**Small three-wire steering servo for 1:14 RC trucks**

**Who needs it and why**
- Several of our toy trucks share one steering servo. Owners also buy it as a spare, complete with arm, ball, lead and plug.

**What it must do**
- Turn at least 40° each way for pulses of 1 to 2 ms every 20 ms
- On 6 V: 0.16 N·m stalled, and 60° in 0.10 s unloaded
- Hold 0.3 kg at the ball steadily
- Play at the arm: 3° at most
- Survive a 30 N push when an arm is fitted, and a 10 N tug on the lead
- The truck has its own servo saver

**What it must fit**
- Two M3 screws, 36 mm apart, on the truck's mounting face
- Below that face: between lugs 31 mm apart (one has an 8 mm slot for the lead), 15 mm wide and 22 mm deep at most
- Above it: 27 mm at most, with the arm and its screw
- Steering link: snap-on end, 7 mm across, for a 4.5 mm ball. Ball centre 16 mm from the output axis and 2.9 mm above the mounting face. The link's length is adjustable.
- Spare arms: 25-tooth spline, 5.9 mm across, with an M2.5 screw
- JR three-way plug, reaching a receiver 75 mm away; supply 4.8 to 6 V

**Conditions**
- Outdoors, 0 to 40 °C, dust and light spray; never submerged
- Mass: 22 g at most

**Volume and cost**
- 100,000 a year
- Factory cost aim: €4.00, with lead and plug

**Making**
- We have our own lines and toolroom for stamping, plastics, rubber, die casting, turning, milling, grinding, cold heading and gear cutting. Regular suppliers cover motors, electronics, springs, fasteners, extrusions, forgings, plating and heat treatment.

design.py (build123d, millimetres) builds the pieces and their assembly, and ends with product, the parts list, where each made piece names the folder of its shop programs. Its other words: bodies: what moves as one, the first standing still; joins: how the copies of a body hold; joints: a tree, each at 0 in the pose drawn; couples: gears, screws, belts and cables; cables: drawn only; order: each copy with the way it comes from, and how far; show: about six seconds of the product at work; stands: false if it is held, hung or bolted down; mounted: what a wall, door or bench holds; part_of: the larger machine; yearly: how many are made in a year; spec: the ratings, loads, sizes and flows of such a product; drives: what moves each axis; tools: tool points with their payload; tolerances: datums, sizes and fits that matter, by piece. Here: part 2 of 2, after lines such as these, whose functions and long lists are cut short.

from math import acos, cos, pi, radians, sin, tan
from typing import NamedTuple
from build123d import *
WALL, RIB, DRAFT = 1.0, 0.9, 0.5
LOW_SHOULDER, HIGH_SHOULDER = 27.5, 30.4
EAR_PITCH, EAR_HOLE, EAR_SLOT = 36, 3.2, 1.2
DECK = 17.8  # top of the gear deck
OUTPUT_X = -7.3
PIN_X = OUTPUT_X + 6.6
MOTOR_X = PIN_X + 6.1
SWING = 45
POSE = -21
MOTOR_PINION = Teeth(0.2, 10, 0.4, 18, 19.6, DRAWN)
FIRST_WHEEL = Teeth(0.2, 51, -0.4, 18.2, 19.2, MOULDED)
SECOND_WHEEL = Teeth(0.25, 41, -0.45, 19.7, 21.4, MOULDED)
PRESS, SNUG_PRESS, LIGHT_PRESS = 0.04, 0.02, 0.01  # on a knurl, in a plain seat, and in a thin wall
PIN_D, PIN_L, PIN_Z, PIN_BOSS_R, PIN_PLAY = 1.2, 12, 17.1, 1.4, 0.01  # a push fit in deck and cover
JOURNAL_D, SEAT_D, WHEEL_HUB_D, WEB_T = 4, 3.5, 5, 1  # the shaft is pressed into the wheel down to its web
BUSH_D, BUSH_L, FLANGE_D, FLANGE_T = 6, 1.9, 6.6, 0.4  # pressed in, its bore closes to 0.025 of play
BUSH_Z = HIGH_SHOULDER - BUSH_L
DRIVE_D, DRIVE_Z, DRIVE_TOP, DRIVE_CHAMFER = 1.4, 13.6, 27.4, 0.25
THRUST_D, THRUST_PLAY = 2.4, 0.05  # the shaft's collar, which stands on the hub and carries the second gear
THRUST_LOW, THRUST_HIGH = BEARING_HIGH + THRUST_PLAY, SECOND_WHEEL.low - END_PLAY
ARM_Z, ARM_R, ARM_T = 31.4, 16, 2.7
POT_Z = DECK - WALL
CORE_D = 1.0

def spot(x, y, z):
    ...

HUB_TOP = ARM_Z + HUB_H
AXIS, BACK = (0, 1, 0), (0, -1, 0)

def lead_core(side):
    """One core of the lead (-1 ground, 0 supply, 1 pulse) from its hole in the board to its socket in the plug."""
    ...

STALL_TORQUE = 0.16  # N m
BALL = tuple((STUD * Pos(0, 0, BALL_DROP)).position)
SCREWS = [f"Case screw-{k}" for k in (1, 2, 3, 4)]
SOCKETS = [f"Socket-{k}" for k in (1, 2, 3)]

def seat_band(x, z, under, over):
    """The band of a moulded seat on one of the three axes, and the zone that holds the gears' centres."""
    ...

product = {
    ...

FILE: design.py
    # Rails: 4.8 to 6 V, 0.53 A at stall, from the receiver by the red core (brown is ground); 3.3 V, 5 mA, from the regulator U2.
    # Motor: H-bridge Q1 to Q4 (4 A) on the 6 V rail, its two tabs soldered into the board; it drives, coasts or shorts the motor.
    # Stall: when the wiper has stood off its target for 2 s, U1 cuts the duty to a third: the rated torque, and 1 W in place of 3.2.
    # Potentiometer: across the 3.3 V rail by its three legs, its wiper on the 10-bit input of the controller U1 (0.2 degrees a count).
    # Command: the yellow core brings the 1 to 2 ms pulse to U1, which switches the bridge off when pulses cease. There is no stop button.
    "cables": [{"d": CORE_D, "finish": colour, "through": lead_core(side)} for side, colour in ((-1, "#5a3632 plastic"), (0, "#c8202c plastic"), (1, "#e0a800 plastic"))],
    "order": [
        {"put": ["Middle case-1"]},
        # the pinion is pressed flush with the end of the motor's shaft
        {"group": "motor", "steps": [{"put": ["Motor-1", "Motor rotor-1"]}, {"put": ["Motor pinion-1"], "from": AXIS, "travel": 5}]},
        {"put": ["@motor"], "from": BACK, "travel": 24},
        # both axles stand in the deck before any gear goes on
        {"put": ["Gear pin-1", "Drive shaft-1"], "from": AXIS, "travel": 8},
        {"put": ["First gear-1"], "from": AXIS, "travel": 12},
        {"group": "second gear", "steps": [{"put": ["Second pinion-1"]}, {"put": ["Second wheel-1"], "from": BACK, "travel": 5}]},
        {"put": ["@second gear"], "from": AXIS, "travel": 12},
        {"group": "third gear", "steps": [{"put": ["Third pinion-1"]}, {"put": ["Third wheel-1"], "from": BACK, "travel": 5}]},
        {"put": ["@third gear"], "from": AXIS, "travel": 10},
        # the stop pin is pressed flush with the wheel's underside; a toothed nest clocks the spline to it
        {"group": "output wheel", "steps": [{"put": ["Output wheel-1"]}, {"put": ["Stop pin-1"], "from": BACK, "travel": 6}]},
        {"group": "output gear", "steps": [
            {"put": ["Output shaft-1"]},
            {"put": ["Output bush-1"], "from": BACK, "travel": 8},
            {"put": ["@output wheel"], "from": BACK, "travel": 6}]},
        # an anvil under the drive shaft holds its flat at neutral, takes this press, and then pushes the bush home in the cover
        {"put": ["@output gear"], "from": AXIS, "travel": 8},
        {"put": ["Top cover-1"], "from": AXIS, "travel": 18},
        # the potentiometer comes set to the middle of its track, and fits the flat one way only
        {"put": ["Potentiometer-1", "Potentiometer rotor-1"], "from": BACK, "travel": 20},
        # the lead is bonded in the grommet and soldered to the board aside; the board then drops over five stiff pins
        {"group": "board", "steps": [{"put": ["Board-1"]}, {"put": ["Pad-1"], "from": AXIS, "travel": 5}]},
        {"put": ["@board", "Grommet-1"], "from": BACK, "travel": 10},
        {"put": ["Bottom cover-1"], "from": BACK, "travel": 10},
        {"put": SCREWS, "from": BACK, "travel": 26},
        # with the arm square to the case, the final test stores the neutral in U1
        {"group": "arm", "steps": [{"put": ["Arm-1"]}, {"put": ["Ball stud-1"], "from": BACK, "travel": 8}]},
        {"put": ["@arm"], "from": AXIS, "travel": 16},
        {"group": "screw set", "steps": [
            {"put": ["Arm screw-1"]},
            {"put": ["Spring ring-1"], "from": BACK, "travel": 14},
            {"put": ["Washer-1"], "from": BACK, "travel": 14}]},
        {"put": ["@screw set"], "from": AXIS, "travel": 15},
        # the plug comes crimped on the lead, which is threaded through the grommet before the board goes in
        {"put": ["Plug-1", *SOCKETS], "from": (0, 0, 1), "travel": 15},
    ],
    "show": [
        {"move": {"output": -POSE}, "seconds": 0.6},
        {"move": {"output": SWING - POSE}, "seconds": 1.2},
        {"move": {"output": -SWING - POSE}, "seconds": 2},
        {"move": {"output": SWING / 2 - POSE}, "seconds": 1.4},
        {"move": {"output": 0}, "seconds": 1},
    ],
    "tolerances": {
        "Middle case": {"features": [seat_band(OUTPUT_X, POT_Z, -0.025, 0.04), seat_band(PIN_X, PIN_Z + WALL / 2, -0.04, 0.025), seat_band(MOTOR_X, DECK - WALL / 2, -0.02, 0.055)]},
        "Top cover": {"features": [seat_band(OUTPUT_X, HIGH_SHOULDER - WALL, -0.04, 0.04), seat_band(PIN_X, BUSH_Z, -0.02, 0.045)]},
        "Output bush": {"features": [{"at": [JOURNAL_D / 2, 0, BUSH_L / 2], "size": [0, 0.075]}, {"at": [(BUSH_D + SNUG_PRESS) / 2, 0, BUSH_L / 2], "size": [-0.04, 0.04]}]},
        "Drive shaft": {"features": [{"at": [-DRIVE_CHAMFER, 0, DRIVE_TOP - DRIVE_Z], "place": 0.02}, {"at": [-(DRIVE_D + THRUST_D) / 4, 0, THRUST_LOW - DRIVE_Z], "place": 0.02}]},
        "Motor pinion": {"features": [{"at": [0, 0, MOTOR_PINION.width / 2], "size": "H7"}]},
        "First gear": {"features": [{"at": [0, 0, FIRST_WHEEL.width], "size": [-0.02, 0.045]}]},
        "Second wheel": {"features": [{"at": [0, 0, SECOND_WHEEL.width / 2], "size": [-0.05, 0.015]}]},
    },
    "stands": False,
    "mounted": ["Top cover-1"],
    "part_of": "1:14 RC truck",
    "spec": {"grams": 18, "volts": 6, "mates": [["Top cover-1", f"holes {EAR_PITCH}"]],
             "loads": [{"joint": "output", "newton_metres": STALL_TORQUE}, {"on": "Ball stud-1", "newtons": 1000 * STALL_TORQUE / ARM_R, "way": [1, 0, 0], "at": BALL},
                       {"on": "Arm screw-1", "newtons": 30, "way": BACK, "at": spot(OUTPUT_X, 0, HUB_TOP)}]},  # the push that puts the arm on
}
